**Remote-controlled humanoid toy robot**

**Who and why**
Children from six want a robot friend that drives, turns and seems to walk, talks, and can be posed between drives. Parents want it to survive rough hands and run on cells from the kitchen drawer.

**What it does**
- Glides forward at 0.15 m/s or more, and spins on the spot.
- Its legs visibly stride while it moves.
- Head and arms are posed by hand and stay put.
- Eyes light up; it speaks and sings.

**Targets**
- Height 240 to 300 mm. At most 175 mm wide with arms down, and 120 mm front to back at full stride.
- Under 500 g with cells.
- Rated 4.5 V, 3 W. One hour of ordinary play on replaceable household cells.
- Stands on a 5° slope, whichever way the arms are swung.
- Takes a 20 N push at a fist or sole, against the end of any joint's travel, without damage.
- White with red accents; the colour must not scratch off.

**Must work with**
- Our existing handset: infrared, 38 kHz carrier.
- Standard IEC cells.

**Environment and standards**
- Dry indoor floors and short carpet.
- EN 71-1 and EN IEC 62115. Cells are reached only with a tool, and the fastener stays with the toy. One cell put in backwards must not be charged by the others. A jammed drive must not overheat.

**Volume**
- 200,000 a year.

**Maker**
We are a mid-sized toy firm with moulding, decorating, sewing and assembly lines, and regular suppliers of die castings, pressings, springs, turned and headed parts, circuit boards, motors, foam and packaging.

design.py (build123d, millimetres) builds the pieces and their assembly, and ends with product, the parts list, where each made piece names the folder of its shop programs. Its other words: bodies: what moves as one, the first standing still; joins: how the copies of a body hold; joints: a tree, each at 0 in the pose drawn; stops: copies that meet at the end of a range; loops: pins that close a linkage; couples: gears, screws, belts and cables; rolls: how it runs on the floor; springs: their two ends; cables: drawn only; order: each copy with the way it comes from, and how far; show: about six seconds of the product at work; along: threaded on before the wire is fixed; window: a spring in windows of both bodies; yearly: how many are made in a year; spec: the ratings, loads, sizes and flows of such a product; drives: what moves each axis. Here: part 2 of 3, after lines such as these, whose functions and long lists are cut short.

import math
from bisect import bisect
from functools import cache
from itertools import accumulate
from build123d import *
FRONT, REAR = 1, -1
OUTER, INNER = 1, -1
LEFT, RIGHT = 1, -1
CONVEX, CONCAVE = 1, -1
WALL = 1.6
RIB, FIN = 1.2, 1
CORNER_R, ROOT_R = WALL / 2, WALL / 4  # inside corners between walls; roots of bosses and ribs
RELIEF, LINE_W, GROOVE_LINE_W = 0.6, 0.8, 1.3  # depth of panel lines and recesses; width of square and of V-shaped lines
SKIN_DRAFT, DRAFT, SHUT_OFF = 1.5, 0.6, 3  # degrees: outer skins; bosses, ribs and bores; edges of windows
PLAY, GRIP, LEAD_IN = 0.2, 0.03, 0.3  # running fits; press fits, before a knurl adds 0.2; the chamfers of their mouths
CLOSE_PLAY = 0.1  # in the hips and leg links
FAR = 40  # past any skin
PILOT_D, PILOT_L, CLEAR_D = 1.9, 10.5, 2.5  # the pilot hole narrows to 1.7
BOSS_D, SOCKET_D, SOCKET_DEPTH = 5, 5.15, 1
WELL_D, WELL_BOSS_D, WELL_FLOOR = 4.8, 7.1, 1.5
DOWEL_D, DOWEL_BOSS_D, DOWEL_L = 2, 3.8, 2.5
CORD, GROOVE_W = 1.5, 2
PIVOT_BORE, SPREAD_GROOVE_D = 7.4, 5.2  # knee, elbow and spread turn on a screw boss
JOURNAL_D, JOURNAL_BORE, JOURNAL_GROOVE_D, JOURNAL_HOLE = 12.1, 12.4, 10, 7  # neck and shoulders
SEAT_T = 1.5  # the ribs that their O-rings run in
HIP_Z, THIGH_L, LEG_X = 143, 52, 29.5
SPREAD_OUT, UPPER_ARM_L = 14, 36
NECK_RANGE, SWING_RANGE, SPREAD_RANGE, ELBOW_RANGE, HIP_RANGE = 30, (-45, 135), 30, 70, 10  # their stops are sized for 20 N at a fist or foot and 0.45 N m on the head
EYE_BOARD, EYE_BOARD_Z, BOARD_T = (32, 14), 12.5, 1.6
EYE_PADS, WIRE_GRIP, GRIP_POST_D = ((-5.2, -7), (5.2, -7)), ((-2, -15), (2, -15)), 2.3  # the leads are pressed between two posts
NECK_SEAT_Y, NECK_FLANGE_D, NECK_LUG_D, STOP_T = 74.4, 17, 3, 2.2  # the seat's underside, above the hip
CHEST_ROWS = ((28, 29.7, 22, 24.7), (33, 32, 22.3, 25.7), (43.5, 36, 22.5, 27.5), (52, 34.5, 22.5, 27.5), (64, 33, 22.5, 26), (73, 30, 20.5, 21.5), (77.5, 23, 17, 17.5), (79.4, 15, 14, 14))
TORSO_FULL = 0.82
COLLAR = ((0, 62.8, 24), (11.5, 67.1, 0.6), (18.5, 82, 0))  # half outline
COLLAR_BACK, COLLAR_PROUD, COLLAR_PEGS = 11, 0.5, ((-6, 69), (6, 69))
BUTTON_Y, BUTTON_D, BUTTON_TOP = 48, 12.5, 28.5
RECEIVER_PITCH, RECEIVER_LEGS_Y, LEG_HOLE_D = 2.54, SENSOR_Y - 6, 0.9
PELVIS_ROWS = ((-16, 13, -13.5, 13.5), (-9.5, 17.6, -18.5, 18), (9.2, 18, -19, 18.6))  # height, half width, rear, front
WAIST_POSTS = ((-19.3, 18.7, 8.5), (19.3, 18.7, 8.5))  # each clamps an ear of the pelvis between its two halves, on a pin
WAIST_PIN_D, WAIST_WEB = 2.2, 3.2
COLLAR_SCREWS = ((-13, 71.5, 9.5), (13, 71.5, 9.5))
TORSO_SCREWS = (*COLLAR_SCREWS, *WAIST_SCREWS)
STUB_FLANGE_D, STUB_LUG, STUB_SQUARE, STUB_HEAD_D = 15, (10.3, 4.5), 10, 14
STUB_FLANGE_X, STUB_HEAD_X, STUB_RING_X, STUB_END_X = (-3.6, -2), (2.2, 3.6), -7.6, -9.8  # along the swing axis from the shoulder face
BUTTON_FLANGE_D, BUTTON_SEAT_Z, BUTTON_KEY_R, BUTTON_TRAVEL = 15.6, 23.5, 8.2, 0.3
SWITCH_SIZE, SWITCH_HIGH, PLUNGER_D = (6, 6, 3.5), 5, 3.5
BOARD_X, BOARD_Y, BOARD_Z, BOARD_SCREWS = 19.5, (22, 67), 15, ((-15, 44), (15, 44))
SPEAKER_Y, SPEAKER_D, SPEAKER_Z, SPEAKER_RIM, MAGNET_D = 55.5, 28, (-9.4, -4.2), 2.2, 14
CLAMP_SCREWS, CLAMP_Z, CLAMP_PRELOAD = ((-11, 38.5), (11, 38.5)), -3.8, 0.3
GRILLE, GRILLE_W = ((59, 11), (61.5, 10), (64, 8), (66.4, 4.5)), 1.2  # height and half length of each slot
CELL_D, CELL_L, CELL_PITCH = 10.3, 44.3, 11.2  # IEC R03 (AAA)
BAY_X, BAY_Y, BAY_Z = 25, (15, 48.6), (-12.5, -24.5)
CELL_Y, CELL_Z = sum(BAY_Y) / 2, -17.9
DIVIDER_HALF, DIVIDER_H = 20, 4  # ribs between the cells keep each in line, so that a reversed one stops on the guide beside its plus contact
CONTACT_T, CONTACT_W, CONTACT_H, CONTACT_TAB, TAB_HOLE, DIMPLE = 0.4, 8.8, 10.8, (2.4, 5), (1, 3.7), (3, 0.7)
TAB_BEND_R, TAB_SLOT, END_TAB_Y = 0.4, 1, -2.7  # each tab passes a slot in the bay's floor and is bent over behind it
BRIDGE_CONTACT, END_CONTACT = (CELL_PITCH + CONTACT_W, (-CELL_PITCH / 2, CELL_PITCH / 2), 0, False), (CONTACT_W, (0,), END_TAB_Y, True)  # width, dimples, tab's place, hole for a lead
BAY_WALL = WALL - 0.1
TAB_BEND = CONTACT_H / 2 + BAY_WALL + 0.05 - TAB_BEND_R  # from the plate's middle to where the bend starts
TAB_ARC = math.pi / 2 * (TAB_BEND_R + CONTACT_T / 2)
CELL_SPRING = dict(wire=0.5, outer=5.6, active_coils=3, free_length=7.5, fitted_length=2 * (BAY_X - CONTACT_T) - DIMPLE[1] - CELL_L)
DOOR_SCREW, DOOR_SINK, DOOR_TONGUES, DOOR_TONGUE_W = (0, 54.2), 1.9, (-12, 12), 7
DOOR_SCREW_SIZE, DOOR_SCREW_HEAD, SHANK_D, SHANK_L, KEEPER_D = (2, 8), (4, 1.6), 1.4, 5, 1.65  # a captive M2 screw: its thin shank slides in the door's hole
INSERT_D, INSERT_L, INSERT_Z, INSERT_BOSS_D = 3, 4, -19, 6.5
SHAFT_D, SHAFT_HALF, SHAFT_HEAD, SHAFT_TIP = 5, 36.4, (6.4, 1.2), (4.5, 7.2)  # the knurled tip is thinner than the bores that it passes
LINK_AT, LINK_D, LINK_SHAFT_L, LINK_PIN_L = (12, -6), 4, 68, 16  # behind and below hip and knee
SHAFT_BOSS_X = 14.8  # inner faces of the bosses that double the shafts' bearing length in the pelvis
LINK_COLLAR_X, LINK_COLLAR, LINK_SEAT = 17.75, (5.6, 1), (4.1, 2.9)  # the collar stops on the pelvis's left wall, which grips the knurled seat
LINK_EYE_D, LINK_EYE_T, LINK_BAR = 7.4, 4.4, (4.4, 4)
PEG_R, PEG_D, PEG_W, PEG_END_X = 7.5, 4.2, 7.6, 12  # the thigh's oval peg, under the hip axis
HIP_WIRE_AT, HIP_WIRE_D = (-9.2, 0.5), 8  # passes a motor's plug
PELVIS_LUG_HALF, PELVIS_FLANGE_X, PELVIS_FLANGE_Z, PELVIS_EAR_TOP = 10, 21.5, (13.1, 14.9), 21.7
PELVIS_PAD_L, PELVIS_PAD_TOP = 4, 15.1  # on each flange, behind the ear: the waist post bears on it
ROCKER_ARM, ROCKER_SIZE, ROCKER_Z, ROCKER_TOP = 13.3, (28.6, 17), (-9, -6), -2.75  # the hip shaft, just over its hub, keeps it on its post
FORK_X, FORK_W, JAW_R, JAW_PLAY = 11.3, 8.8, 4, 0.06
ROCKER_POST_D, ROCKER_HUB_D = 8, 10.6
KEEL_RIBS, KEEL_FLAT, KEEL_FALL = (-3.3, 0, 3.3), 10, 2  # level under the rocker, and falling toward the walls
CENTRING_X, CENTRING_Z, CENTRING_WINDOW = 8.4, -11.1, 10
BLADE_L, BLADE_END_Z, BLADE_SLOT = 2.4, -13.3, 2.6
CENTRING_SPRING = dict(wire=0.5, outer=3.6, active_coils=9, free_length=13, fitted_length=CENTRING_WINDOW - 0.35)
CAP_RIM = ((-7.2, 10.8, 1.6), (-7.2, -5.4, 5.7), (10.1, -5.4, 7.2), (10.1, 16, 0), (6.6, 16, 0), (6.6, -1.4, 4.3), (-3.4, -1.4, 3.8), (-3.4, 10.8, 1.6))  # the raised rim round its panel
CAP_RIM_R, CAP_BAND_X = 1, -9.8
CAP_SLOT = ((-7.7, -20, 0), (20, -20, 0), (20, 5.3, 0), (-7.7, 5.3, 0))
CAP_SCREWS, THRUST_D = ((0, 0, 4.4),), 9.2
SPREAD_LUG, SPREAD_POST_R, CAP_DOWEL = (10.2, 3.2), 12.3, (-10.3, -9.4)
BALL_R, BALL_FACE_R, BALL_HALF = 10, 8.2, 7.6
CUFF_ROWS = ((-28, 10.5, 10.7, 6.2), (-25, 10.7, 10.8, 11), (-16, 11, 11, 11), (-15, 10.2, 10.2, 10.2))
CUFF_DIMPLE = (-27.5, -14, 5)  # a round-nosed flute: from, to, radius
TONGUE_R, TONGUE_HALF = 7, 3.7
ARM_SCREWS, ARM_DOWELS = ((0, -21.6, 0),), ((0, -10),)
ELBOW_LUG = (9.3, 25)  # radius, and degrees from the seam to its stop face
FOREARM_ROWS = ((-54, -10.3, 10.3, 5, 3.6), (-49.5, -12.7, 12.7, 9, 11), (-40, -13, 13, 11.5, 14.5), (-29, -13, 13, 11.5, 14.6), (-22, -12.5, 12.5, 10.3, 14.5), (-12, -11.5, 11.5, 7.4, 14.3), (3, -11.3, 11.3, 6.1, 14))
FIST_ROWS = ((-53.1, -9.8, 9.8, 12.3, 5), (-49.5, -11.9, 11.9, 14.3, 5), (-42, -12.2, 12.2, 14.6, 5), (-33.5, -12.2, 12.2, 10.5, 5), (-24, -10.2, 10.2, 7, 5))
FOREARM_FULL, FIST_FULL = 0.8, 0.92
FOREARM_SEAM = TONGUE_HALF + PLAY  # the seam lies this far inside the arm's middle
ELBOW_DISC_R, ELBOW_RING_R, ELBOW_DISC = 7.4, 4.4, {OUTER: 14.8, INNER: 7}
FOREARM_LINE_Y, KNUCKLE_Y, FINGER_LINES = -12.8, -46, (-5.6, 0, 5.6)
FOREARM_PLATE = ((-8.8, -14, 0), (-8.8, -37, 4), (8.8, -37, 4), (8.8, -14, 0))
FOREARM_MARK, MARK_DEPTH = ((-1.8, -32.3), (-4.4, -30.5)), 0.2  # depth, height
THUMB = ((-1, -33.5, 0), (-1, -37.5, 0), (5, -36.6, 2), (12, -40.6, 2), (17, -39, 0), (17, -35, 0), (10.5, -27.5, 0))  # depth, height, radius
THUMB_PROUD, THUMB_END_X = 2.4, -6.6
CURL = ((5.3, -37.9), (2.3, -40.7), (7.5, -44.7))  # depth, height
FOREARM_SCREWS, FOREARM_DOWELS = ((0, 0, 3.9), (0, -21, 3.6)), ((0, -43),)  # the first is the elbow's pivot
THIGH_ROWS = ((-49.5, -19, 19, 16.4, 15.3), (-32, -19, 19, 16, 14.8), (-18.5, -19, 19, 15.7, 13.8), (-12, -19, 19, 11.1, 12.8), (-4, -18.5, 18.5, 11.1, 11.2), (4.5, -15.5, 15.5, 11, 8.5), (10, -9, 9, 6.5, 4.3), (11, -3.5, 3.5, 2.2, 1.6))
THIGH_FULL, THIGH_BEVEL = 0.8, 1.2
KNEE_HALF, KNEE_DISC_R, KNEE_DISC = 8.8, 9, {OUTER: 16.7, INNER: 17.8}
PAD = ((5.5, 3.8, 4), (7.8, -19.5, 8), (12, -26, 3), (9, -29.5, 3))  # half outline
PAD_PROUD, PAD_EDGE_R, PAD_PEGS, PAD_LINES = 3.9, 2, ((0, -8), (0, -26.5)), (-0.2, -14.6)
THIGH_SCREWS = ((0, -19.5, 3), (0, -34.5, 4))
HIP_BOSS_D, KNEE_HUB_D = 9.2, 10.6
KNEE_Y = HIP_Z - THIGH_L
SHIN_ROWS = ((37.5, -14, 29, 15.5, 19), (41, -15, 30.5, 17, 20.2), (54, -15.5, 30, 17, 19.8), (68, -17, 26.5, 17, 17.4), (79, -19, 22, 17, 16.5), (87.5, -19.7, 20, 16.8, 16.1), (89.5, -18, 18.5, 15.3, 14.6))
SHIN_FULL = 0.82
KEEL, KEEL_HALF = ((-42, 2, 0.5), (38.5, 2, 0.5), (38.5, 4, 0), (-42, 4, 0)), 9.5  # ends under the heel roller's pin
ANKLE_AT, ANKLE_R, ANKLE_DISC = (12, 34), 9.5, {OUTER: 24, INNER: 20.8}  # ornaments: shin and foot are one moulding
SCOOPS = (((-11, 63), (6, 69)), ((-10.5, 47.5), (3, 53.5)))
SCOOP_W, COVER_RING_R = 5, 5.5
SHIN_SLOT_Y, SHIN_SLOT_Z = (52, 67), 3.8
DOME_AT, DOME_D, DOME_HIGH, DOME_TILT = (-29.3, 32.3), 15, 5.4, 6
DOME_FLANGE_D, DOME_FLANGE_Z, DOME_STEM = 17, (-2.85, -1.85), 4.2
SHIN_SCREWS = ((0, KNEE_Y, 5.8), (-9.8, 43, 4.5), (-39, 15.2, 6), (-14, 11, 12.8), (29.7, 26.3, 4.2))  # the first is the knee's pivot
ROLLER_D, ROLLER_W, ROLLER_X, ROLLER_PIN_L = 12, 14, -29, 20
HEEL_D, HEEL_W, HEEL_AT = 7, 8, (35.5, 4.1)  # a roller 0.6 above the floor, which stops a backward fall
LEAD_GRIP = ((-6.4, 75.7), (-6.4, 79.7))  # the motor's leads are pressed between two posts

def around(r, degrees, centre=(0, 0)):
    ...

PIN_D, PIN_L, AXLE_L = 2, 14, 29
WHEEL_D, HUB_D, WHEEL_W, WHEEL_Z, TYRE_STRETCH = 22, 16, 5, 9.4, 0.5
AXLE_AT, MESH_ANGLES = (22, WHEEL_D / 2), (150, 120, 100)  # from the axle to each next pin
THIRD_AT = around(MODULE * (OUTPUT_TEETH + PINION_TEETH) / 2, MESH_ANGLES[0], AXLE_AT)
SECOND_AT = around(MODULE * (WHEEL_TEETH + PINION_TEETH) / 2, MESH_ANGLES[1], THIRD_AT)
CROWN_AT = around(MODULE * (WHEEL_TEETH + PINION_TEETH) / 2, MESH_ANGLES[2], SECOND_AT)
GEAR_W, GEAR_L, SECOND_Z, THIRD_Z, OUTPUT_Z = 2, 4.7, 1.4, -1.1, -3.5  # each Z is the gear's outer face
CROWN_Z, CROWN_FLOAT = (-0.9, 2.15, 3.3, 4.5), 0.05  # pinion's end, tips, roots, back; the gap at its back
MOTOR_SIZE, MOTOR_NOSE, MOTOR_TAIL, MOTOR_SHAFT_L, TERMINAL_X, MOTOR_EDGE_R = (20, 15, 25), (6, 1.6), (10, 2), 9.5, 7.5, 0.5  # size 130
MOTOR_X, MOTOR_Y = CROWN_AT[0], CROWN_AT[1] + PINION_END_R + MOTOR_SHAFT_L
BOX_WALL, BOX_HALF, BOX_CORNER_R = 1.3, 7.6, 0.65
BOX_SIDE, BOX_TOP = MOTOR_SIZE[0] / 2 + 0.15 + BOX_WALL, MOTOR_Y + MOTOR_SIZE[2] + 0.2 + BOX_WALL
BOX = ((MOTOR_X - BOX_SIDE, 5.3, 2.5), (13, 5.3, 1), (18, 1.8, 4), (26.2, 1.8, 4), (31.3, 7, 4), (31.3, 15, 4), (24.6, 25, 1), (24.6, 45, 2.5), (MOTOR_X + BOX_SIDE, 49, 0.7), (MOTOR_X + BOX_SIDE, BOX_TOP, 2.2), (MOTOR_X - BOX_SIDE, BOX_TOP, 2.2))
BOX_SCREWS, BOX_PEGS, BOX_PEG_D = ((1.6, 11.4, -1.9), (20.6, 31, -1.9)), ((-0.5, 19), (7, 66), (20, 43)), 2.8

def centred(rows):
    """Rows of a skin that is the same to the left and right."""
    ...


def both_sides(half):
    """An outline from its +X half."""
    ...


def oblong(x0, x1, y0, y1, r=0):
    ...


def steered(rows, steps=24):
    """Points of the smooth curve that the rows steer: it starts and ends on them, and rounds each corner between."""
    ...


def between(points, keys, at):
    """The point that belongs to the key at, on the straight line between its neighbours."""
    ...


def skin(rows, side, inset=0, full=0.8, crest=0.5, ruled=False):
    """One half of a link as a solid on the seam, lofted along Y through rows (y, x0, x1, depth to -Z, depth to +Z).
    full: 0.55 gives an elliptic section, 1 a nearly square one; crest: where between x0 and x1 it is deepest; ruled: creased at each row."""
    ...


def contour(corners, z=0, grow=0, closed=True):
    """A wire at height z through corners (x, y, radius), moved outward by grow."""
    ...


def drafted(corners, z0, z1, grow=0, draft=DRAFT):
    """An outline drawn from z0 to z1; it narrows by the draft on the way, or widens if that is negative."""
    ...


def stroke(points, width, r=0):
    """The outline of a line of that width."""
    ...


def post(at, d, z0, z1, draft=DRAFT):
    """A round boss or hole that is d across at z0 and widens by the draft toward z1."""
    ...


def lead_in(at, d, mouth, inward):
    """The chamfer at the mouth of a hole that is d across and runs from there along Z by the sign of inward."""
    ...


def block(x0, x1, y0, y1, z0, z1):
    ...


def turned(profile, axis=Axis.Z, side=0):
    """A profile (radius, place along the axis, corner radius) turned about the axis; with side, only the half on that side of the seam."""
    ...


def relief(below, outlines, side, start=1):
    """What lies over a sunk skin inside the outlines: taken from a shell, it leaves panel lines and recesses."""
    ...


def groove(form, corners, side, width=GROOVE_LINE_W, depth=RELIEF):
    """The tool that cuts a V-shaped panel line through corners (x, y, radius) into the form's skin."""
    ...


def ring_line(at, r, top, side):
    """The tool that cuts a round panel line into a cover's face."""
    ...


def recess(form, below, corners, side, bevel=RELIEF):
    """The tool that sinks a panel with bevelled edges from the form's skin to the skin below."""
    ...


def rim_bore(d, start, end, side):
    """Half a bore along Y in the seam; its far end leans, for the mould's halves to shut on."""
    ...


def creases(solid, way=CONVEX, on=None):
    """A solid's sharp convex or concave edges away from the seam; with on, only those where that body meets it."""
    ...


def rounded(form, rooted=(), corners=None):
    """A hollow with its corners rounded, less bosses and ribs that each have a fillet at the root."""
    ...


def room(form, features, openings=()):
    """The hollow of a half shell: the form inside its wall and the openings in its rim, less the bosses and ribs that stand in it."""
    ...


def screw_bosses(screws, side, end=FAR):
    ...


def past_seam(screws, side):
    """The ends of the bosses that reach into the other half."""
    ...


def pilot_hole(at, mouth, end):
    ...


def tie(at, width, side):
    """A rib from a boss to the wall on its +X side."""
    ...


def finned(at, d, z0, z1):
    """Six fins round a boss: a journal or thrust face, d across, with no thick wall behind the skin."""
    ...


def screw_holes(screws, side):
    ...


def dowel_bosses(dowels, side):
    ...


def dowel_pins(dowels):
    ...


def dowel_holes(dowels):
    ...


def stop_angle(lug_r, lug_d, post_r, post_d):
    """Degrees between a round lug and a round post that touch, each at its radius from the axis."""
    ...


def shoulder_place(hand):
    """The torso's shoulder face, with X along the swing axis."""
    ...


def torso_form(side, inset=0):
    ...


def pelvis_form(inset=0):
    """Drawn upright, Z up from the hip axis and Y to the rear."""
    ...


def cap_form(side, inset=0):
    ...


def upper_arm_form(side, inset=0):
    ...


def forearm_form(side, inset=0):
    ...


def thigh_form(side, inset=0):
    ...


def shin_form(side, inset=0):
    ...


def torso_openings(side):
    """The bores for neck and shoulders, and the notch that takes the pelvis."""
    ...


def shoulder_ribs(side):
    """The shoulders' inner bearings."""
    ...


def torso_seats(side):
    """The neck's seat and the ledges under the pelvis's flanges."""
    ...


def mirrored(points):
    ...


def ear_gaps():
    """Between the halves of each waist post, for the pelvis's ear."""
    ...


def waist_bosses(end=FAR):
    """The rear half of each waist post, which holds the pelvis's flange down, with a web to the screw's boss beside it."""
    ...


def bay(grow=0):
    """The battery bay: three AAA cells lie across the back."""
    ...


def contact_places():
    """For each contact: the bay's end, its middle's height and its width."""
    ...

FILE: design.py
def tongue_slots(low=BAY_Y[0] - WALL - 0.3):
    return [block(x - DOOR_TONGUE_W / 2 - PLAY, x + DOOR_TONGUE_W / 2 + PLAY, low, BAY_Y[0] + 0.4, BAY_Z[1] + RIB + PLAY, BAY_Z[1]) for x in DOOR_TONGUES]


def tab_slots():
    """Through the bay's floor, one for each contact."""
    tabs = [(end, y - end * END_TAB_Y * (width == CONTACT_W)) for end, y, width in contact_places()]
    return [block(end * (BAY_X - TAB_SLOT), end * BAY_X, y - CONTACT_TAB[0] / 2 - PLAY, y + CONTACT_TAB[0] / 2 + PLAY, -4, BAY_Z[0]) for end, y in tabs]


def insert_hole():
    """For the door screw's insert, behind a bore in which the loosened screw's thread is free."""
    return [post(DOOR_SCREW, INSERT_D + 0.6, INSERT_Z, -FAR), post(DOOR_SCREW, INSERT_D - 0.01, INSERT_Z, INSERT_Z + INSERT_L + 1, -DRAFT)]


def make_torso_rear():
    speaker, frame = (0, SPEAKER_Y), drafted(oblong(-BAY_X, BAY_X, *BAY_Y, 0.4), BAY_Z[1], -6, WALL, -DRAFT)
    with BuildPart() as duct:  # the speaker's seat
        add(post(speaker, SPEAKER_D + 2.8, SPEAKER_Z[0] + 2, -FAR))
        add([post(speaker, SPEAKER_D + 0.3, SPEAKER_Z[0], 0, 0), post(speaker, SPEAKER_D - 1.6, SPEAKER_Z[0], -FAR, -DRAFT)], mode=Mode.SUBTRACT)
    boss_end = INSERT_Z + INSERT_L + 1 + RIB
    rooted = [*shoulder_ribs(REAR), duct.part, *screw_bosses(COLLAR_SCREWS, REAR), *waist_bosses(), *(post(at, BOSS_D, CLAMP_Z, BAY_Z[0]) for at in CLAMP_SCREWS), post(DOOR_SCREW, INSERT_BOSS_D, boss_end, -FAR)]
    hollow = rounded(torso_form(REAR, WALL) - bay(BAY_WALL), rooted, lambda edge: abs((edge @ 0.5).Z - BAY_Z[0] - BAY_WALL) > 0.5)
    inside = [*torso_seats(REAR), drafted(oblong(-RIB, RIB, BAY_Y[1] + 1, DOOR_SCREW[1]), boss_end, -FAR, draft=-DRAFT)]  # tied to the bay
    for hand in (LEFT, RIGHT):  # the swing's stops
        stops = [oblong(STUB_RING_X, 0, way * (STUB_FLANGE_D / 2 + 0.4), way * (STUB_FLANGE_D / 2 + 0.4 + STOP_T)) for way in (-1, 1)]
        inside += [shoulder_place(hand) * drafted(stop, -STUB_LUG[1] / 2, -FAR, draft=-DRAFT) for stop in stops]
    with BuildPart() as cell_room:  # with dividers between the cells, and guides that hold the contacts' edges
        add(bay())
        fillet(cell_room.faces().sort_by(Axis.Z)[-1].edges().filter_by(Axis.X), CORNER_R)
        for y in (CELL_Y - CELL_PITCH / 2, CELL_Y + CELL_PITCH / 2):
            divider = drafted(oblong(-DIVIDER_HALF, DIVIDER_HALF, y - FIN / 2, y + FIN / 2), BAY_Z[0], BAY_Z[0] - DIVIDER_H)
            add(divider, mode=Mode.SUBTRACT)
            fillet(creases(cell_room.part, on=divider), ROOT_R)
        for end, y, width in contact_places():
            for way in (-1, 1):
                edge = y + way * width / 2
                add(drafted(oblong(end * (BAY_X - 1.6), end * (BAY_X + 1), edge - way, edge + way * 1.6), BAY_Z[0], BAY_Z[0] - CONTACT_H), mode=Mode.SUBTRACT)
        add([drafted(oblong(end * (BAY_X - CONTACT_T - 0.15), end * BAY_X, y - width / 2 - 0.1, y + width / 2 + 0.1), *BAY_Z, draft=-DRAFT) for end, y, width in contact_places()])
    with BuildPart() as torso:
        add(torso_form(REAR))
        add(frame)
        fillet(creases(torso.part, CONCAVE, frame), CORNER_R)
        add(post(DOOR_SCREW, INSERT_BOSS_D + 0.4, BAY_Z[1] + DOOR_SINK, -15, 3))
        add(drafted(oblong(-BAY_X, BAY_X, BAY_Y[0] - WALL, BAY_Y[0] - 0.2), BAY_Z[1], BAY_Z[1] - WALL))  # bridges the door's tongues
        add(room(hollow, inside), mode=Mode.SUBTRACT)
        add(torso_openings(REAR), mode=Mode.SUBTRACT)
        add([*past_seam(COLLAR_SCREWS, REAR), *waist_bosses(0)])
        add(cell_room.part, mode=Mode.SUBTRACT)
        add([*tongue_slots(), *tab_slots(), *ear_gaps()], mode=Mode.SUBTRACT)
        add([post(s, WELL_D, s[2] - SOCKET_DEPTH - WELL_FLOOR, -FAR) for s in WAIST_POSTS], mode=Mode.SUBTRACT)  # cored from the bay
        add([post(s, WAIST_PIN_D, s[2] + SOCKET_DEPTH + DOWEL_L, s[2] - SOCKET_DEPTH, 1) for s in WAIST_POSTS])  # through the ear's notch
        add([drafted(oblong(-half, half, y - GRILLE_W / 2, y + GRILLE_W / 2, 0.5), -15, -FAR, draft=-DRAFT) for y, half in GRILLE], mode=Mode.SUBTRACT)
        add([*screw_holes(TORSO_SCREWS, REAR), *insert_hole(), *(pilot_hole(at, CLAMP_Z, CLAMP_Z - 7.2) for at in CLAMP_SCREWS)], mode=Mode.SUBTRACT)
    return torso.part


def make_collar_panel():
    with BuildPart() as collar:
        add(drafted(both_sides(COLLAR), COLLAR_BACK + 0.1, FAR, -0.1))
        add(skin(centred(CHEST_ROWS), FRONT, -COLLAR_PROUD, TORSO_FULL), mode=Mode.INTERSECT)
        with BuildPart(mode=Mode.SUBTRACT):
            add(skin(centred(CHEST_ROWS), FRONT, RELIEF - 0.06, TORSO_FULL))
            add([post(at, DOWEL_D, 20, FAR, 0) for at in COLLAR_PEGS], mode=Mode.SUBTRACT)  # leaves the pegs
    return collar.part


def make_power_button():
    """Along Z from its seat in the chest."""
    r, top, stem = BUTTON_D / 2, BUTTON_TOP - BUTTON_SEAT_Z, BOARD_Z + SWITCH_HIGH - BUTTON_SEAT_Z
    with BuildPart() as button:
        with BuildSketch(Plane.XZ):
            with BuildLine():
                Polyline((r - 0.1, top - 1), (r, 0), (BUTTON_FLANGE_D / 2, 0), (BUTTON_FLANGE_D / 2, -RIB), (r - RIB, -RIB), (r - RIB - 0.15, top - 2.2), (1.5, top - 1.6), (1.35, stem), (0, stem), (0, top))
                TangentArc((0, top), (r - 0.1, top - 1), tangent=(1, 0))
            make_face()
        revolve(axis=Axis.Z)
        with BuildSketch(Plane.XY.offset(top - 0.7)):  # the raised on-off sign
            Circle(3.8)
            Circle(2.8, mode=Mode.SUBTRACT)
            with Locations((0, 3)):
                Rectangle(4, 4, mode=Mode.SUBTRACT)
            with Locations((0, 2)):
                SlotOverall(4.8, 1, rotation=90)
        extrude(amount=0.9)
        with Locations((0, BUTTON_KEY_R, -RIB / 2)):
            Cylinder(DOWEL_D / 2 + 0.15, RIB, mode=Mode.SUBTRACT)
    return button.part


def make_main_board():
    with BuildPart() as board:
        with BuildSketch():
            with Locations((0, sum(BOARD_Y) / 2)):
                RectangleRounded(2 * BOARD_X, BOARD_Y[1] - BOARD_Y[0], 2)
            with Locations(*BOARD_SCREWS):
                Circle(CLEAR_D / 2, mode=Mode.SUBTRACT)
            with Locations((0, RECEIVER_LEGS_Y)), GridLocations(RECEIVER_PITCH, 0, 3, 1):
                Circle(LEG_HOLE_D / 2, mode=Mode.SUBTRACT)
        extrude(amount=BOARD_T)
    return board.part


def make_speaker_clamp():
    """A leaf whose pad presses on the speaker's magnet."""
    (_, y), (x, _) = CLAMP_SCREWS
    with BuildPart() as clamp:
        add(drafted(both_sides(((x + 3.5, y - 3.5, 3), (x + 3.5, y + 3, 3), (3.5, SPEAKER_Y + 3, 3))), 0, WALL, draft=1))
        add(post((0, SPEAKER_Y), 3, SPEAKER_Z[1] - CLAMP_Z - CLAMP_PRELOAD, 0, 20))
        with Locations(*CLAMP_SCREWS):
            Hole(CLEAR_D / 2)
    return clamp.part


def make_battery_door():
    """Its inner face is XY; two tongues hook under the bay's lower wall."""
    x, top, tab = BAY_X + WALL, BAY_Y[1] + WALL, WELL_BOSS_D / 2 + 0.5
    with BuildPart() as door:
        add(drafted(both_sides(((x, BAY_Y[0], 0.5), (x, top, 2), (tab, top, 1), (tab, DOOR_SCREW[1] + tab, tab - 0.1))), 0, -WALL, draft=2))
        add([drafted(oblong(at - DOOR_TONGUE_W / 2, at + DOOR_TONGUE_W / 2, BAY_Y[0] - WALL + 0.2, BAY_Y[0] + 1.5, 0.5), 0, RIB, draft=2) for at in DOOR_TONGUES])
        for places, size in ((DOOR_TONGUES, CELL_D), ((0.7 - BAY_X, BAY_X - 0.7), CONTACT_H)):  # ribs over the cells and the contacts' edges
            add([drafted(oblong(at - 0.55, at + 0.55, BAY_Y[0] + 4, BAY_Y[1] - 3.5), 0, CELL_Z - size / 2 - BAY_Z[1] - 0.1, draft=1) for at in places])
        add(post(DOOR_SCREW, WELL_BOSS_D, DOOR_SINK, 0))  # a cup sinks the screw's head; its hole keeps the screw by its shank
        add([post(DOOR_SCREW, WELL_D, DOOR_SINK - WALL, -WALL), post(DOOR_SCREW, KEEPER_D, DOOR_SINK, 0, 0)], mode=Mode.SUBTRACT)
    return door.part


def along_tab(length):
    """The place (x, z) on the bent tab's outer face that lay this far from the plate's edge in the flat."""
    return -TAB_BEND - TAB_BEND_R - CONTACT_T, CONTACT_T + TAB_BEND_R + CONTACT_H / 2 + length - TAB_BEND - TAB_ARC


def contact(width, dimples, tab_y, lead, bent=True):
    """Stamped flat in XY; a dimple meets each cell's cap or centres its spring, and the bent tab keeps it in the bay."""
    (d, high), (tab_w, tab_l), (back, tip) = DIMPLE, CONTACT_TAB, along_tab(CONTACT_TAB[1])
    bend = ((0, 0, 0), (back, 0, TAB_BEND_R + CONTACT_T), (back, tip, 0), (back + CONTACT_T, tip, 0), (back + CONTACT_T, CONTACT_T, TAB_BEND_R), (0, CONTACT_T, 0))
    hole = Plane.YZ.offset(back) * Pos(tab_y, along_tab(TAB_HOLE[1])[1]) if bent else Pos(-CONTACT_H / 2 - TAB_HOLE[1], tab_y)
    with BuildPart() as plate:
        with BuildSketch():
            RectangleRounded(CONTACT_H, width, 0.5)
        extrude(amount=CONTACT_T)
        with BuildSketch(Plane.XZ.offset(-tab_y)):
            add(Face(contour(bend if bent else oblong(-CONTACT_H / 2 - tab_l, 0, 0, CONTACT_T))))
        extrude(amount=tab_w / 2, both=True)
        if lead:
            with Locations(hole):
                Cylinder(TAB_HOLE[0] / 2, 3 * CONTACT_T, mode=Mode.SUBTRACT)
        for z, mode in ((CONTACT_T, Mode.ADD), (0, Mode.SUBTRACT)):
            with Locations(*((0, y, z) for y in dimples)):
                Cone(d / 2 + high, d / 2, high, align=(Align.CENTER, Align.CENTER, Align.MIN), mode=mode)
    return plate.part


def make_bridge_contact():
    return contact(*BRIDGE_CONTACT)


def make_end_contact():
    return contact(*END_CONTACT)


def coil(wire, outer, fitted_length, **_):
    with BuildPart() as spring:
        with BuildSketch():
            Circle(outer / 2)
            Circle(outer / 2 - wire, mode=Mode.SUBTRACT)
        extrude(amount=fitted_length)
    return spring.part


def make_cell_spring():
    return coil(**CELL_SPRING)


# Pelvis and hip mechanism, drawn upright


def pelvis_holes(hand, inner=PELVIS_ROWS[0][1] + 1):
    """Through one side wall: hip shaft, link shaft, motor plug, the slot whose ends stop the thigh's peg, and the notch in the ear."""
    half, (x, z, _) = PEG_R * math.sin(math.radians(HIP_RANGE)) + PEG_W / 2 + 0.07, WAIST_POSTS[1]
    shafts = (((0, 0), SHAFT_D + CLOSE_PLAY), (LINK_AT, LINK_SEAT[0] - GRIP if hand == LEFT else LINK_D + 0.05))
    tools = [post(at, d, hand * inner, hand * FAR, 0) for at, d in (*shafts, (HIP_WIRE_AT, HIP_WIRE_D))]
    tools += [post(at, d - 0.2, hand * (PELVIS_ROWS[-1][1] - 0.7), hand * (PELVIS_ROWS[-1][1] + 0.1), 45) for at, d in shafts]
    tools.append(drafted(oblong(-half, half, -PEG_R - PEG_D / 2 - 0.45, -PEG_R + PEG_D / 2 + 0.6, 1.8), hand * inner, hand * FAR, draft=0))
    notch = drafted(oblong(hand * (x - CLEAR_D / 2), hand * FAR, z - CLEAR_D / 2, z + CLEAR_D / 2, CLEAR_D / 2 - 0.05), 0, 15, draft=0)
    return [*(Plane.YZ.location * tool for tool in tools), Plane.XZ.location * notch]


def make_pelvis():
    (rim, half, _, _), r, seat = PELVIS_ROWS[-1], CENTRING_SPRING["outer"] / 2, ROCKER_Z[0] - 0.1
    pocket = oblong(CENTRING_X - r - PLAY, CENTRING_X + r + PLAY, -CENTRING_WINDOW / 2, CENTRING_WINDOW / 2)
    keel = Plane.YZ.location * drafted(both_sides(((2 * KEEL_FLAT, -FAR / 2, 0), (2 * KEEL_FLAT, seat - KEEL_FALL, 0), (KEEL_FLAT, seat, 0))), -half, half, draft=0)
    ribs = [drafted(oblong(x - RIB / 2, x + RIB / 2, -FAR, FAR), seat + 0.1, -FAR, draft=-DRAFT) & keel for x in KEEL_RIBS]
    with BuildPart() as hollow:
        add(rounded(pelvis_form(WALL), ribs, lambda edge: (edge @ 0.5).Z < 0))
        for y, z, d in ((0, 0, SHAFT_D), (*LINK_AT, LINK_D)):  # the shafts' bosses, down to the sloping wall
            add([drafted(oblong(hand * SHAFT_BOSS_X, hand * half, y - d / 2 - WALL, y + d / 2 + WALL), z + d / 2 + WALL, PELVIS_ROWS[0][0], draft=-DRAFT) for hand in (LEFT, RIGHT)], mode=Mode.SUBTRACT)
        with BuildPart(mode=Mode.SUBTRACT):  # the rocker's hollow post on its three ribs, and the walls round the spring
            add([post((0, 0), ROCKER_POST_D - CLOSE_PLAY, ROCKER_TOP - 0.2, -FAR), drafted(pocket, seat, -FAR, RIB, -DRAFT)])
            add([drafted(pocket, CENTRING_Z - math.sqrt(r**2 - (BLADE_SLOT / 2) ** 2) - 0.05, seat, draft=0), drafted(pocket, seat - LEAD_IN, seat, draft=-45)], mode=Mode.SUBTRACT)
            add(drafted(oblong(CENTRING_X - BLADE_SLOT / 2, CENTRING_X + BLADE_SLOT / 2, -CENTRING_WINDOW, CENTRING_WINDOW), PELVIS_ROWS[0][0], 0, draft=-DRAFT), mode=Mode.SUBTRACT)
        add(post((0, 0), ROCKER_POST_D - 2 * WALL, PELVIS_ROWS[0][0] + WALL + 0.1, 0))
    ear_y, ear_half, (under, top) = -WAIST_POSTS[0][2], SOCKET_DEPTH + GRIP, PELVIS_FLANGE_Z
    flange = ((half - 1, rim + 1, 0), (half - 0.05, rim + 1, 0), (half - 0.05, under, CORNER_R), (PELVIS_FLANGE_X, under, 0), (PELVIS_FLANGE_X, top, 0), (half - 1, top, 0))
    pad = ((ear_y, top, 0), (ear_y + PELVIS_PAD_L + RIB, top, 0), (ear_y + PELVIS_PAD_L, PELVIS_PAD_TOP, 0), (ear_y, PELVIS_PAD_TOP, 0))
    with BuildPart() as pelvis:
        add(pelvis_form())
        add(hollow.part, mode=Mode.SUBTRACT)
        for hand in (LEFT, RIGHT):  # lugs that hook over the torso's floor, each with an ear for a waist post
            add(drafted(oblong(hand * (half - WALL), hand * half, -PELVIS_LUG_HALF, PELVIS_LUG_HALF), rim, PELVIS_FLANGE_Z[1]))
            add(Plane.XZ.location * drafted([(hand * x, *rest) for x, *rest in flange], 0.1 - PELVIS_LUG_HALF, PELVIS_LUG_HALF - 0.1, draft=0))
            add(drafted(oblong(hand * (half - WALL + 0.1), hand * (PELVIS_FLANGE_X - 0.1), ear_y - ear_half, ear_y + ear_half), PELVIS_FLANGE_Z[1], PELVIS_EAR_TOP))
        add([Plane.YZ.location * drafted(pad, x - RIB, x + RIB, draft=0) for x, _, _ in WAIST_POSTS])
        add([*pelvis_holes(LEFT), *pelvis_holes(RIGHT)], mode=Mode.SUBTRACT)
    return pelvis.part


def rocker_bore():
    return post((0, 0), ROCKER_POST_D, ROCKER_TOP, ROCKER_Z[0]) + lead_in((0, 0), ROCKER_POST_D + CLOSE_PLAY, ROCKER_Z[0], 1)


def make_rocker():
    """Its forks take both thighs' pegs, so that one leg goes back as the other goes forward; two blades straddle the centring spring."""
    near, far = CENTRING_WINDOW / 2, CENTRING_WINDOW / 2 + BLADE_L
    blade = ((near, ROCKER_Z[0], 0), (near, BLADE_END_Z + 0.4, 0), (near + 0.4, BLADE_END_Z, 0), (far - 0.1, BLADE_END_Z, 0), (far, ROCKER_Z[0], 0))
    with BuildPart() as rocker:
        with BuildSketch(Plane.XY.offset(ROCKER_Z[0])):
            RectangleRounded(*ROCKER_SIZE, 1.5)
            with BuildSketch(mode=Mode.SUBTRACT):
                with PolarLocations(FORK_X, 2):
                    Rectangle(JAW_R, FORK_W, align=(Align.MIN, Align.CENTER))
                with GridLocations(2 * ROCKER_ARM, PEG_W + 2 * (JAW_PLAY + JAW_R), 2, 2):
                    Circle(JAW_R, mode=Mode.SUBTRACT)
        extrude(amount=ROCKER_Z[1] - ROCKER_Z[0])
        add(post((0, 0), ROCKER_HUB_D, ROCKER_TOP, ROCKER_Z[1], 3))
        with BuildSketch(Plane.YZ.offset(CENTRING_X)):
            add([Face(contour(outline)) for outline in (blade, mirrored(blade)[::-1])])
        extrude(amount=RIB / 2, both=True)
        add(rocker_bore(), mode=Mode.SUBTRACT)
    return rocker.part


def make_centring_spring():
    return coil(**CENTRING_SPRING)


def hip_shaft_profile():
    r, (head_d, head_h), (tip_d, tip_l) = SHAFT_D / 2, SHAFT_HEAD, SHAFT_TIP
    tip = ((0, 0), (tip_d / 2 - LEAD_IN, 0), (tip_d / 2, LEAD_IN), (tip_d / 2, tip_l), (r, tip_l + LEAD_IN))
    head = ((r, 0), (head_d / 2, 0), (head_d / 2, head_h - LEAD_IN), (head_d / 2 - LEAD_IN, head_h), (0, head_h))
    return [*((x, z - SHAFT_HALF) for x, z in tip), *((x, z + SHAFT_HALF) for x, z in head)]


def make_hip_shaft():
    """Along Z, head up; the knurled tip is pressed into the right thigh, down to the seat's floor."""
    with BuildPart() as shaft:
        add(turned(hip_shaft_profile()))
    return shaft.part


def link_shaft_profile():
    r, half, (collar_d, collar_t), (seat_d, seat_l) = LINK_D / 2, LINK_SHAFT_L / 2, LINK_COLLAR, LINK_SEAT
    collar = ((r, -seat_l - LEAD_IN), (seat_d / 2, -seat_l), (seat_d / 2, 0), (collar_d / 2, 0), (collar_d / 2, collar_t), (r, collar_t))
    return [(0, -half), (r - LEAD_IN, -half), (r, LEAD_IN - half), *((x, z + LINK_COLLAR_X) for x, z in collar), (r, half - LEAD_IN), (r - LEAD_IN, half), (0, half)]


def make_link_shaft():
    """Along Z; it slides through the pelvis until its short knurl enters the left wall."""
    with BuildPart() as shaft:
        add(turned(link_shaft_profile()))
    return shaft.part


def make_leg_link():
    """With the thigh it forms the parallelogram that keeps the sole flat."""
    eyes = ((0, 0), (0, -THIGH_L))
    with BuildPart() as link:
        for side in (OUTER, INNER):
            add([drafted(oblong(-LINK_BAR[0] / 2, LINK_BAR[0] / 2, -THIGH_L, 0), 0, side * LINK_BAR[1] / 2, draft=1), *(post(at, LINK_EYE_D, 0, side * LINK_EYE_T / 2, -1) for at in eyes)])
        with Locations(*eyes):
            Hole((LINK_D + CLOSE_PLAY) / 2)
        add([lead_in(at, LINK_D + CLOSE_PLAY, side * LINK_EYE_T / 2, -side) for at in eyes for side in (OUTER, INNER)], mode=Mode.SUBTRACT)
    return link.part


# Arms


def stub_bore():
    return turned(((0, -FAR), (JOURNAL_HOLE / 2 + 0.4, -FAR), (JOURNAL_HOLE / 2 - 0.15, STUB_HEAD_X[1]), (0, STUB_HEAD_X[1])), Axis.X)


def make_shoulder_stub():
    """Along X: journal with the O-ring's groove, flange with the stop lug, and a square that turns the cap."""
    r, groove, flange, head, (f0, f1), (h0, h1) = JOURNAL_D / 2, JOURNAL_GROOVE_D / 2, STUB_FLANGE_D / 2, STUB_HEAD_D / 2, STUB_FLANGE_X, STUB_HEAD_X
    g0, g1 = STUB_RING_X - GROOVE_W / 2, STUB_RING_X + GROOVE_W / 2
    with BuildPart() as stub:
        add(turned(((0, STUB_END_X), (r - 0.4, STUB_END_X), (r, STUB_END_X + 0.4), (r, g0), (groove, g0), (groove, g1), (r, g1), (r, f0), (flange, f0), (flange, f1), (r, f1), (r, 0.15), (0, 0.15)), Axis.X))
        with BuildSketch(Plane.YZ.offset(0.15)):
            RectangleRounded(STUB_SQUARE, STUB_SQUARE, 0.6, rotation=45)
        extrude(amount=h0 - 0.15)
        add([turned(((0, h0), (head, h0), (head, h1), (0, h1)), Axis.X), block(STUB_RING_X + SEAT_T / 2 + 0.4, f1, r - 1, STUB_LUG[0], -STUB_LUG[1] / 2, STUB_LUG[1] / 2)])
        add(stub_bore(), mode=Mode.SUBTRACT)
    return stub.part


def spread_posts():
    """The spread's stops at 0 and at its end; the second is also a dowel's boss."""
    angle = stop_angle(*SPREAD_LUG, SPREAD_POST_R, DOWEL_BOSS_D)
    return around(SPREAD_POST_R, 90 - angle), around(SPREAD_POST_R, 90 + SPREAD_RANGE + angle)


def cap_openings(side):
    """The slot for the upper arm and the square for the stub."""
    half = STUB_SQUARE / 2 + 0.05
    return [drafted(CAP_SLOT, 0, side * (BALL_HALF + 0.4), draft=SHUT_OFF), drafted(oblong(-SPREAD_OUT - 1, STUB_HEAD_X[1] - SPREAD_OUT, -half - 0.05, half + 0.05), 0, side * half)]


@cache
def cap_half(side):
    stop, dowels = spread_posts()[0], (spread_posts()[1], CAP_DOWEL)
    inside = [*screw_bosses(CAP_SCREWS, side), *dowel_bosses((stop, *dowels), side), *finned((0, 0), THRUST_D, side * (BALL_HALF + PLAY), side * FAR)]
    inside.append(drafted(oblong(-FAR, dowels[0][0], dowels[0][1] - RIB / 2, dowels[0][1] + RIB / 2), 0, side * FAR, draft=-DRAFT))  # braces the far stop on the end wall
    if side == FRONT:
        inside += [post((0, 0), SPREAD_GROOVE_D, CAP_SCREWS[0][2] + 0.1, FAR), *finned((0, 0), WELL_BOSS_D, CAP_SCREWS[0][2] + GROOVE_W, BALL_HALF + PLAY)]  # the O-ring's groove, and the journal beyond it
    with BuildPart() as rim:
        add(drafted(CAP_RIM, 0, side * FAR / 2, draft=SKIN_DRAFT))
        add(cap_form(side, -RELIEF), mode=Mode.INTERSECT)
        crest = max(rim.faces().filter_by(GeomType.BSPLINE), key=lambda face: len(face.edges()))
        fillet([edge for edge in crest.edges() if side * (edge @ 0.5).Z > 0.1], CAP_RIM_R)
    with BuildPart() as cap:
        add(cap_form(side))
        add(rim.part)
        add(room(cap_form(side, WALL), inside, cap_openings(side)), mode=Mode.SUBTRACT)
        add(relief(cap_form(side, RELIEF), [stroke(((CAP_BAND_X, -6), (CAP_BAND_X, 16)), LINE_W)], side, -0.5), mode=Mode.SUBTRACT)
        if side == FRONT:
            add(dowel_pins(dowels))
        else:
            add(past_seam(CAP_SCREWS, side))
            add(dowel_holes(dowels), mode=Mode.SUBTRACT)
        add(screw_holes(CAP_SCREWS, side), mode=Mode.SUBTRACT)
    return cap.part


def make_left_shoulder_cap_front():
    return cap_half(FRONT)


def make_left_shoulder_cap_rear():
    return cap_half(REAR)


def make_right_shoulder_cap_front():
    return mirror(cap_half(FRONT), Plane.YZ)


def make_right_shoulder_cap_rear():
    return mirror(cap_half(REAR), Plane.YZ)


def elbow_axis():
    return Axis((0, -UPPER_ARM_L, 0), (1, 0, 0))


def upper_arm_openings(side):
    """The elbow's bore, and the pocket that cores the tongue."""
    half = ((PIVOT_BORE / 2, TONGUE_HALF - LEAD_IN), (PIVOT_BORE / 2 + 2 * LEAD_IN, TONGUE_HALF + LEAD_IN), (0, TONGUE_HALF + LEAD_IN))
    bore = (*half, *((r, -along) for r, along in half[::-1]))
    return [turned(bore, elbow_axis(), side), drafted(oblong(WALL - TONGUE_HALF, TONGUE_HALF - WALL, PIVOT_BORE / 2 + WALL - UPPER_ARM_L, CUFF_ROWS[1][0] - 1), 0, side * 4.4)]

def upper_arm_half(side):
    (reach, spread), (y0, y1, r) = ELBOW_LUG, CUFF_DIMPLE
    lug = [(*around(out, 270 - angle, (0, -UPPER_ARM_L)), 0) for out, angle in ((TONGUE_R - 1, 0), (reach, 0), (reach, spread), (TONGUE_R - 1, spread))]
    with BuildPart() as tongue:
        add(turned(((0, -TONGUE_HALF), (TONGUE_R, -TONGUE_HALF), (TONGUE_R, TONGUE_HALF), (0, TONGUE_HALF)), elbow_axis(), side))
        add(block(-TONGUE_HALF, TONGUE_HALF, -UPPER_ARM_L, CUFF_ROWS[1][0] - 1, 0, side * TONGUE_R))
        if side == FRONT:
            add(Rot(0, 90, 0) * drafted(lug, -TONGUE_HALF, TONGUE_HALF, draft=0))  # stops the straight elbow
        add(drafted(oblong(-TONGUE_HALF, TONGUE_HALF, -2 * UPPER_ARM_L, 0), 0, side * 2 * TONGUE_R), mode=Mode.INTERSECT)
    inside = [*screw_bosses(ARM_SCREWS, side), *dowel_bosses(ARM_DOWELS, side), post((0, 0), PIVOT_BORE + 2.8, 0, side * FAR)]
    with BuildPart() as arm:
        add(upper_arm_form(side))
        add(tongue.part)
        add(post((0, SPREAD_LUG[0]), SPREAD_LUG[1], 0, side * 3, -DRAFT))  # the spread's stop lug
        add(room(upper_arm_form(side, WALL), inside, upper_arm_openings(side)), mode=Mode.SUBTRACT)
        if side == FRONT:
            add(turned(((0, y0), (r - 0.2, y0, r - 0.6), (r + 0.9, y1), (0, y1)), Axis((0, 0, CUFF_ROWS[2][3] + r - 0.1), (0, 1, 0))), mode=Mode.SUBTRACT)
            add([*past_seam(ARM_SCREWS, side), *dowel_pins(ARM_DOWELS)])
        else:
            add(dowel_holes(ARM_DOWELS), mode=Mode.SUBTRACT)
        add([*screw_holes(ARM_SCREWS, side), post((0, 0), PIVOT_BORE, 0, side * FAR), lead_in((0, 0), PIVOT_BORE + 0.2, side * BALL_HALF, -side)], mode=Mode.SUBTRACT)
    return arm.part


def make_upper_arm_front():
    return upper_arm_half(FRONT)


def make_upper_arm_rear():
    return upper_arm_half(REAR)


def forearm_openings(side):
    """The slot for the upper arm's tongue."""
    return [drafted(oblong(-9.4, 9.4, -8, 9), 0, 2 * FOREARM_SEAM)] if side == OUTER else []


@cache
def forearm_half(side):
    inside = [*screw_bosses(FOREARM_SCREWS, side), *dowel_bosses(FOREARM_DOWELS, side)]
    if side == OUTER:  # the journal beyond the O-ring's groove, and a rib: the lug meets its end, the bent arm's tongue its top
        rib = [*(around(r, 270 - ELBOW_LUG[1]) for r in (TONGUE_R + 0.3, ELBOW_LUG[0])), *(around(10, 90 + ELBOW_RANGE, around(r, 180 + ELBOW_RANGE)) for r in (TONGUE_R + 2, TONGUE_R - 0.15))]
        inside += [*finned((0, 0), WELL_BOSS_D, FOREARM_SCREWS[0][2] + GROOVE_W, FAR), drafted([(*at, 0) for at in rib], 0, 15, -0.08, -DRAFT)]
    with BuildPart() as arm:
        add(forearm_form(side))
        add(room(forearm_form(side, WALL), inside, forearm_openings(side)), mode=Mode.SUBTRACT)
        add(relief(skin(FOREARM_ROWS, side, RELIEF, FOREARM_FULL), [stroke(((-15, FOREARM_LINE_Y), (15, FOREARM_LINE_Y)), LINE_W)], side, -0.5), mode=Mode.SUBTRACT)
        if side == OUTER:
            add([groove(skin(FOREARM_ROWS, side, 0, FOREARM_FULL), FOREARM_PLATE, side, depth=0.5), ring_line((0, 0), ELBOW_RING_R, ELBOW_DISC[side], side)], mode=Mode.SUBTRACT)
            add(Rot(0, 90, 0) * drafted(stroke(FOREARM_MARK, RIB), -9, -20, draft=0) - skin(FOREARM_ROWS, side, MARK_DEPTH, FOREARM_FULL), mode=Mode.SUBTRACT)
            add(dowel_pins(FOREARM_DOWELS))
        else:
            below = skin(FIST_ROWS, side, RELIEF, FIST_FULL)
            add(relief(below, [stroke(((x, -58), (x, -37)), LINE_W) for x in FINGER_LINES], side), mode=Mode.SUBTRACT)
            add(relief(below, [stroke(((-10, KNUCKLE_Y), (10, KNUCKLE_Y)), LINE_W)], side, 9), mode=Mode.SUBTRACT)
            add(Rot(0, 90, 0) * drafted(stroke(CURL, 1), -9, -20, draft=-DRAFT) - below, mode=Mode.SUBTRACT)
            with BuildPart():  # the thumb
                add(Rot(0, 90, 0) * drafted(THUMB, THUMB_END_X, -20, draft=2))
                add(skin(FIST_ROWS, side, -THUMB_PROUD, FIST_FULL), mode=Mode.INTERSECT)
                add(skin(FIST_ROWS, side, WALL / 2, FIST_FULL), mode=Mode.SUBTRACT)
            add(past_seam(FOREARM_SCREWS, side))
            add(dowel_holes(FOREARM_DOWELS), mode=Mode.SUBTRACT)
        add(screw_holes(FOREARM_SCREWS, side), mode=Mode.SUBTRACT)
    return arm.part


def make_left_forearm_outer():
    return forearm_half(OUTER)


def make_left_forearm_inner():
    return forearm_half(INNER)


def make_right_forearm_outer():
    return mirror(forearm_half(OUTER), Plane.XY)


def make_right_forearm_inner():
    return mirror(forearm_half(INNER), Plane.XY)


# Legs


def thigh_openings(side):
    """Ways for the link, its shaft and the motor's wires."""
    slot, (x, y) = side * (LINK_EYE_T / 2 + 0.4), LINK_AT
    behind_hip = drafted(oblong(x - 4.7, 21, y - 5.5, y + 5.2, 1.9), 0, slot if side == OUTER else -14, draft=SHUT_OFF)
    return [behind_hip, drafted(oblong(x - 4.4, 21, -THIGH_L, 10 - THIGH_L), 0, slot), drafted(oblong(-11.5, -6.5, -THIGH_L - 10, -THIGH_L - 4), 0, slot)]


@cache
def thigh_half(side):
    knee, thrust = (0, -THIGH_L), PELVIS_ROWS[-1][1] + 0.1 - LEG_X
    hollow = rounded(thigh_form(side, WALL), [*screw_bosses(THIGH_SCREWS, side), post((0, 0), HIP_BOSS_D, 0, side * FAR)])
    inside = [post(knee, KNEE_HUB_D, 0, side * FAR)]
    if side == INNER:  # two ribs tie the peg's root to the hip's boss
        inside += [drafted(oblong(way * (PEG_W / 2 - RIB), way * PEG_W / 2, -PEG_R - PEG_D / 2, 0), -3, -FAR, draft=-DRAFT) for way in (-1, 1)]
    with BuildPart() as thigh:
        add(thigh_form(side))
        if side == INNER:  # thrust face on the pelvis, and the peg that works the rocker
            peg = oblong(-PEG_W / 2, PEG_W / 2, -PEG_R - PEG_D / 2, -PEG_R + PEG_D / 2, PEG_D / 2 - 0.1)
            add([post((0, 0), SHAFT_D + 3.2, thrust, -5), drafted(peg, PEG_END_X - LEG_X, -5, -0.03, -DRAFT)])
        add(room(hollow, inside, thigh_openings(side)), mode=Mode.SUBTRACT)
        if side == OUTER:
            add([post(at, DOWEL_D + 0.1, 5, FAR, 0) for at in PAD_PEGS], mode=Mode.SUBTRACT)
        else:
            add(past_seam(THIGH_SCREWS, side))
            add([post((0, 0), SHAFT_D + CLOSE_PLAY, thrust, 0), post(HIP_WIRE_AT, HIP_WIRE_D, -3, -FAR, 0)], mode=Mode.SUBTRACT)
        add([*screw_holes(THIGH_SCREWS, side), post(knee, PIVOT_BORE, 0, side * FAR), lead_in(knee, PIVOT_BORE + 0.2, side * KNEE_HALF, -side)], mode=Mode.SUBTRACT)
    return thigh.part


def make_left_thigh_outer():
    seat = SHAFT_HALF - LEG_X - 0.1
    with BuildPart() as thigh:
        add(thigh_half(OUTER))
        add([post((0, 0), SHAFT_D + CLOSE_PLAY, seat, 0), post((0, 0), SHAFT_HEAD[0] + 0.5, seat, FAR)], mode=Mode.SUBTRACT)  # under the pad
    return thigh.part


def make_left_thigh_inner():
    return thigh_half(INNER)


def make_right_thigh_outer():
    with BuildPart() as thigh:
        add(thigh_half(OUTER))
        add([post((0, 0), SHAFT_TIP[0] - GRIP, 0, SHAFT_HALF - LEG_X, 0), post((0, 0), SHAFT_TIP[0] - 0.05, 5.5, 0, 0.8), lead_in((0, 0), SHAFT_TIP[0] + 0.1, 0, 1)], mode=Mode.SUBTRACT)  # grips the hip shaft's knurl
    return mirror(thigh.part, Plane.XY)


def make_right_thigh_inner():
    return mirror(thigh_half(INNER), Plane.XY)


def pad_form(inset=0):
    with BuildPart() as form:
        add(drafted(both_sides(PAD), 4, FAR, -inset, 1.5))
        add(skin(THIGH_ROWS, OUTER, inset - PAD_PROUD, THIGH_FULL), mode=Mode.INTERSECT)
        fillet(max(form.faces().filter_by(GeomType.BSPLINE), key=lambda face: face.area).edges(), PAD_EDGE_R - inset)
    return form.part


def make_thigh_pad():
    with BuildPart() as pad:
        add(pad_form())
        add(relief(skin(THIGH_ROWS, OUTER, RELIEF / 2 - PAD_PROUD, THIGH_FULL), [stroke(((-12, y), (12, y)), LINE_W) for y in PAD_LINES], OUTER), mode=Mode.SUBTRACT)
        with BuildPart(mode=Mode.SUBTRACT):
            add([skin(THIGH_ROWS, OUTER, -0.06, THIGH_FULL), pad_form(WALL - 0.1)])
            add([post(at, DOWEL_D, 9 - at[1] / 8, FAR, 0) for at in PAD_PEGS], mode=Mode.SUBTRACT)  # leaves the pegs
    return pad.part


def dome_place():
    """The toe dome's seat on the foot's sloping top; Z is its normal."""
    return Pos(*DOME_AT) * Rot(0, 0, DOME_TILT) * Rot(-90, 0, 0)


def shin_openings(side):
    """The slot for knee tongue and link, the dome's hole, and the windows in the sole."""
    dome = turned(((0, -2.5), (DOME_D / 2 + 0.1, -2.5), (DOME_D / 2 + 0.1, 0.5), (0, 2)), Axis((*DOME_AT, 0), (*around(1, 90 + DOME_TILT), 0)), side)
    knee = drafted(oblong(-15.3, 16.7, KNEE_Y - 4.5, KNEE_Y + KNEE_DISC_R + 1.3), 0, side * (KNEE_HALF + 0.3), draft=SHUT_OFF)
    roller = drafted(oblong(ROLLER_X - ROLLER_D / 2 - 0.9, ROLLER_X + ROLLER_D / 2 + 0.9, 0.5, 6.3), 0, side * (ROLLER_W / 2 + 0.7), draft=SHUT_OFF)
    wheels = drafted(oblong(AXLE_AT[0] - 10.8, AXLE_AT[0] + 10.6, 0.5, 6.5), 0, side * (WHEEL_Z + WHEEL_W + 0.5), draft=SHUT_OFF)
    heel = drafted(oblong(HEEL_AT[0] - HEEL_D / 2 - 0.9, HEEL_AT[0] + HEEL_D / 2 + 0.5, 0.3, 6.8), 0, side * (HEEL_W / 2 + 0.7), draft=SHUT_OFF)
    return [knee, roller, wheels, heel, dome]


@cache
def shin_half(side):
    link, roller, box = (LINK_AT[0], KNEE_Y + LINK_AT[1]), (ROLLER_X, ROLLER_D / 2), side * (BOX_HALF + BOX_WALL + 0.05)
    inside = [*screw_bosses(SHIN_SCREWS, side), post(link, LINK_D + 2.8, side * (LINK_EYE_T / 2 + PLAY), side * FAR), post(roller, PIN_D + 2.2, side * (ROLLER_W / 2 + PLAY), side * FAR)]
    inside += [*(post(at, BOX_PEG_D + 1.4, box, side * FAR) for at in BOX_PEGS), *(post(at, BOX_PEG_D, side * (BOX_HALF + 0.1), box, 0) for at in BOX_PEGS)]  # hold the gearbox
    inside.append(post(around(DOME_STEM + 1.5, DOME_TILT - 90, DOME_AT), 3, 0, side * FAR))  # under the dome's stem
    inside.append(post(HEEL_AT, PIN_D + 2.4, side * (HEEL_W / 2 + PLAY), side * FAR))
    if side == OUTER:
        inside += finned(SHIN_SCREWS[0], WELL_BOSS_D, SHIN_SCREWS[0][2] + PLAY, FAR)  # the knee's journal
        inside += [post(at, GRIP_POST_D, 0, FAR) for at in LEAD_GRIP]
    else:
        inside.append(tie(SHIN_SCREWS[-1], 4, side))
    y0, y1 = SHIN_SLOT_Y
    front = lambda y: between(steered(SHIN_ROWS), [row[0] for row in steered(SHIN_ROWS)], y)[1]
    slot = ((-25, y0, 0), (front(y0) + 0.8, y0, 0), (front(y1) + 0.8, y1, 0), (-25, y1, 0))
    with BuildPart() as shin:
        add(shin_form(side))
        add(drafted(KEEL, 0, side * KEEL_HALF, draft=1))
        add(room(shin_form(side, WALL), inside, shin_openings(side)), mode=Mode.SUBTRACT)
        add(Solid.make_loft([contour(slot, side * z, grow) for z, grow in ((SHIN_SLOT_Z - 1, -0.9), (SHIN_SLOT_Z, 0), (12, 0.1))], ruled=True), mode=Mode.SUBTRACT)  # the slot runs out sideways
        add([ring_line(ANKLE_AT, COVER_RING_R, ANKLE_DISC[side], side), ring_line((0, KNEE_Y), COVER_RING_R, KNEE_DISC[side], side)], mode=Mode.SUBTRACT)
        if side == OUTER:
            add([recess(*(skin(SHIN_ROWS, side, inset, SHIN_FULL) for inset in (0, RELIEF)), stroke(ends, SCOOP_W, SCOOP_W / 2 - 0.3), side, 0.45) for ends in SCOOPS], mode=Mode.SUBTRACT)
        else:
            add(past_seam(SHIN_SCREWS, side))
        add([post(link, LINK_D + 0.05, side * (LINK_PIN_L / 2 + PLAY), 0), post(roller, PIN_D + 0.05, side * (ROLLER_PIN_L / 2 + PLAY), 0)], mode=Mode.SUBTRACT)
        add([lead_in(link, LINK_D + 0.15, side * (LINK_EYE_T / 2 + PLAY), side), lead_in(roller, PIN_D + 0.1, side * (ROLLER_W / 2 + PLAY), side)], mode=Mode.SUBTRACT)
        add([post(HEEL_AT, PIN_D + 0.05, side * (PIN_L / 2 + PLAY), 0), lead_in(HEEL_AT, PIN_D + 0.1, side * (HEEL_W / 2 + PLAY), side)], mode=Mode.SUBTRACT)
        add([pilot_hole(link, 0, side * 13), *screw_holes(SHIN_SCREWS, side)], mode=Mode.SUBTRACT)
    return shin.part


def make_left_shin_outer():
    return shin_half(OUTER)


def make_left_shin_inner():
    return shin_half(INNER)


def make_right_shin_outer():
    return mirror(shin_half(OUTER), Plane.XY)


def make_right_shin_inner():
    return mirror(shin_half(INNER), Plane.XY)


def make_toe_dome():
    """Its flange lies under the foot's top and its stem on a post."""
    r, (back, under) = DOME_D / 2, DOME_FLANGE_Z
    with BuildPart() as dome:
        with BuildSketch(Plane.XZ):
            with BuildLine():
                Polyline((r - 0.05, 0), (r, under), (DOME_FLANGE_D / 2, under), (DOME_FLANGE_D / 2, back), (r - 1.3, back), (r - 1.4, -0.3))
                ThreePointArc((r - 1.4, -0.3), (4, DOME_HIGH - 2.7), (1.3, DOME_HIGH - 1.55))
                Polyline((1.3, DOME_HIGH - 1.55), (1.1, 0.1 - DOME_STEM), (0, 0.1 - DOME_STEM), (0, DOME_HIGH))
                TangentArc((0, DOME_HIGH), (r - 0.05, 0), tangent=(1, 0))
            make_face()
        revolve(axis=Axis.Z)
    return dome.part


# Foot drive


def gear_stack():
    """Each pin's place, and the Z of the two bosses that its gear runs between."""
    return (CROWN_AT, CROWN_Z[0] - CLOSE_PLAY, CROWN_Z[-1] + CROWN_FLOAT), *((at, z - GEAR_L - PLAY, z + PLAY) for at, z in ((SECOND_AT, SECOND_Z), (THIRD_AT, THIRD_Z)))


def gearbox_form(side, inset=0):
    return drafted(BOX, 0, side * (BOX_HALF + BOX_WALL - inset), -inset)


def gearbox_openings(side):
    """Seats of the motor's nose and tail, and notches for its terminals."""
    seat = lambda d, y: Pos(MOTOR_X, 0) * rim_bore(d + 0.1, y - 2, y + 1, side)
    return [seat(MOTOR_NOSE[0], MOTOR_Y), seat(MOTOR_TAIL[0], BOX_TOP), drafted(oblong(MOTOR_X - TERMINAL_X - 1, MOTOR_X + TERMINAL_X + 1, BOX_TOP - 2, BOX_TOP + 1), 0, side * 1.8, draft=SHUT_OFF)]
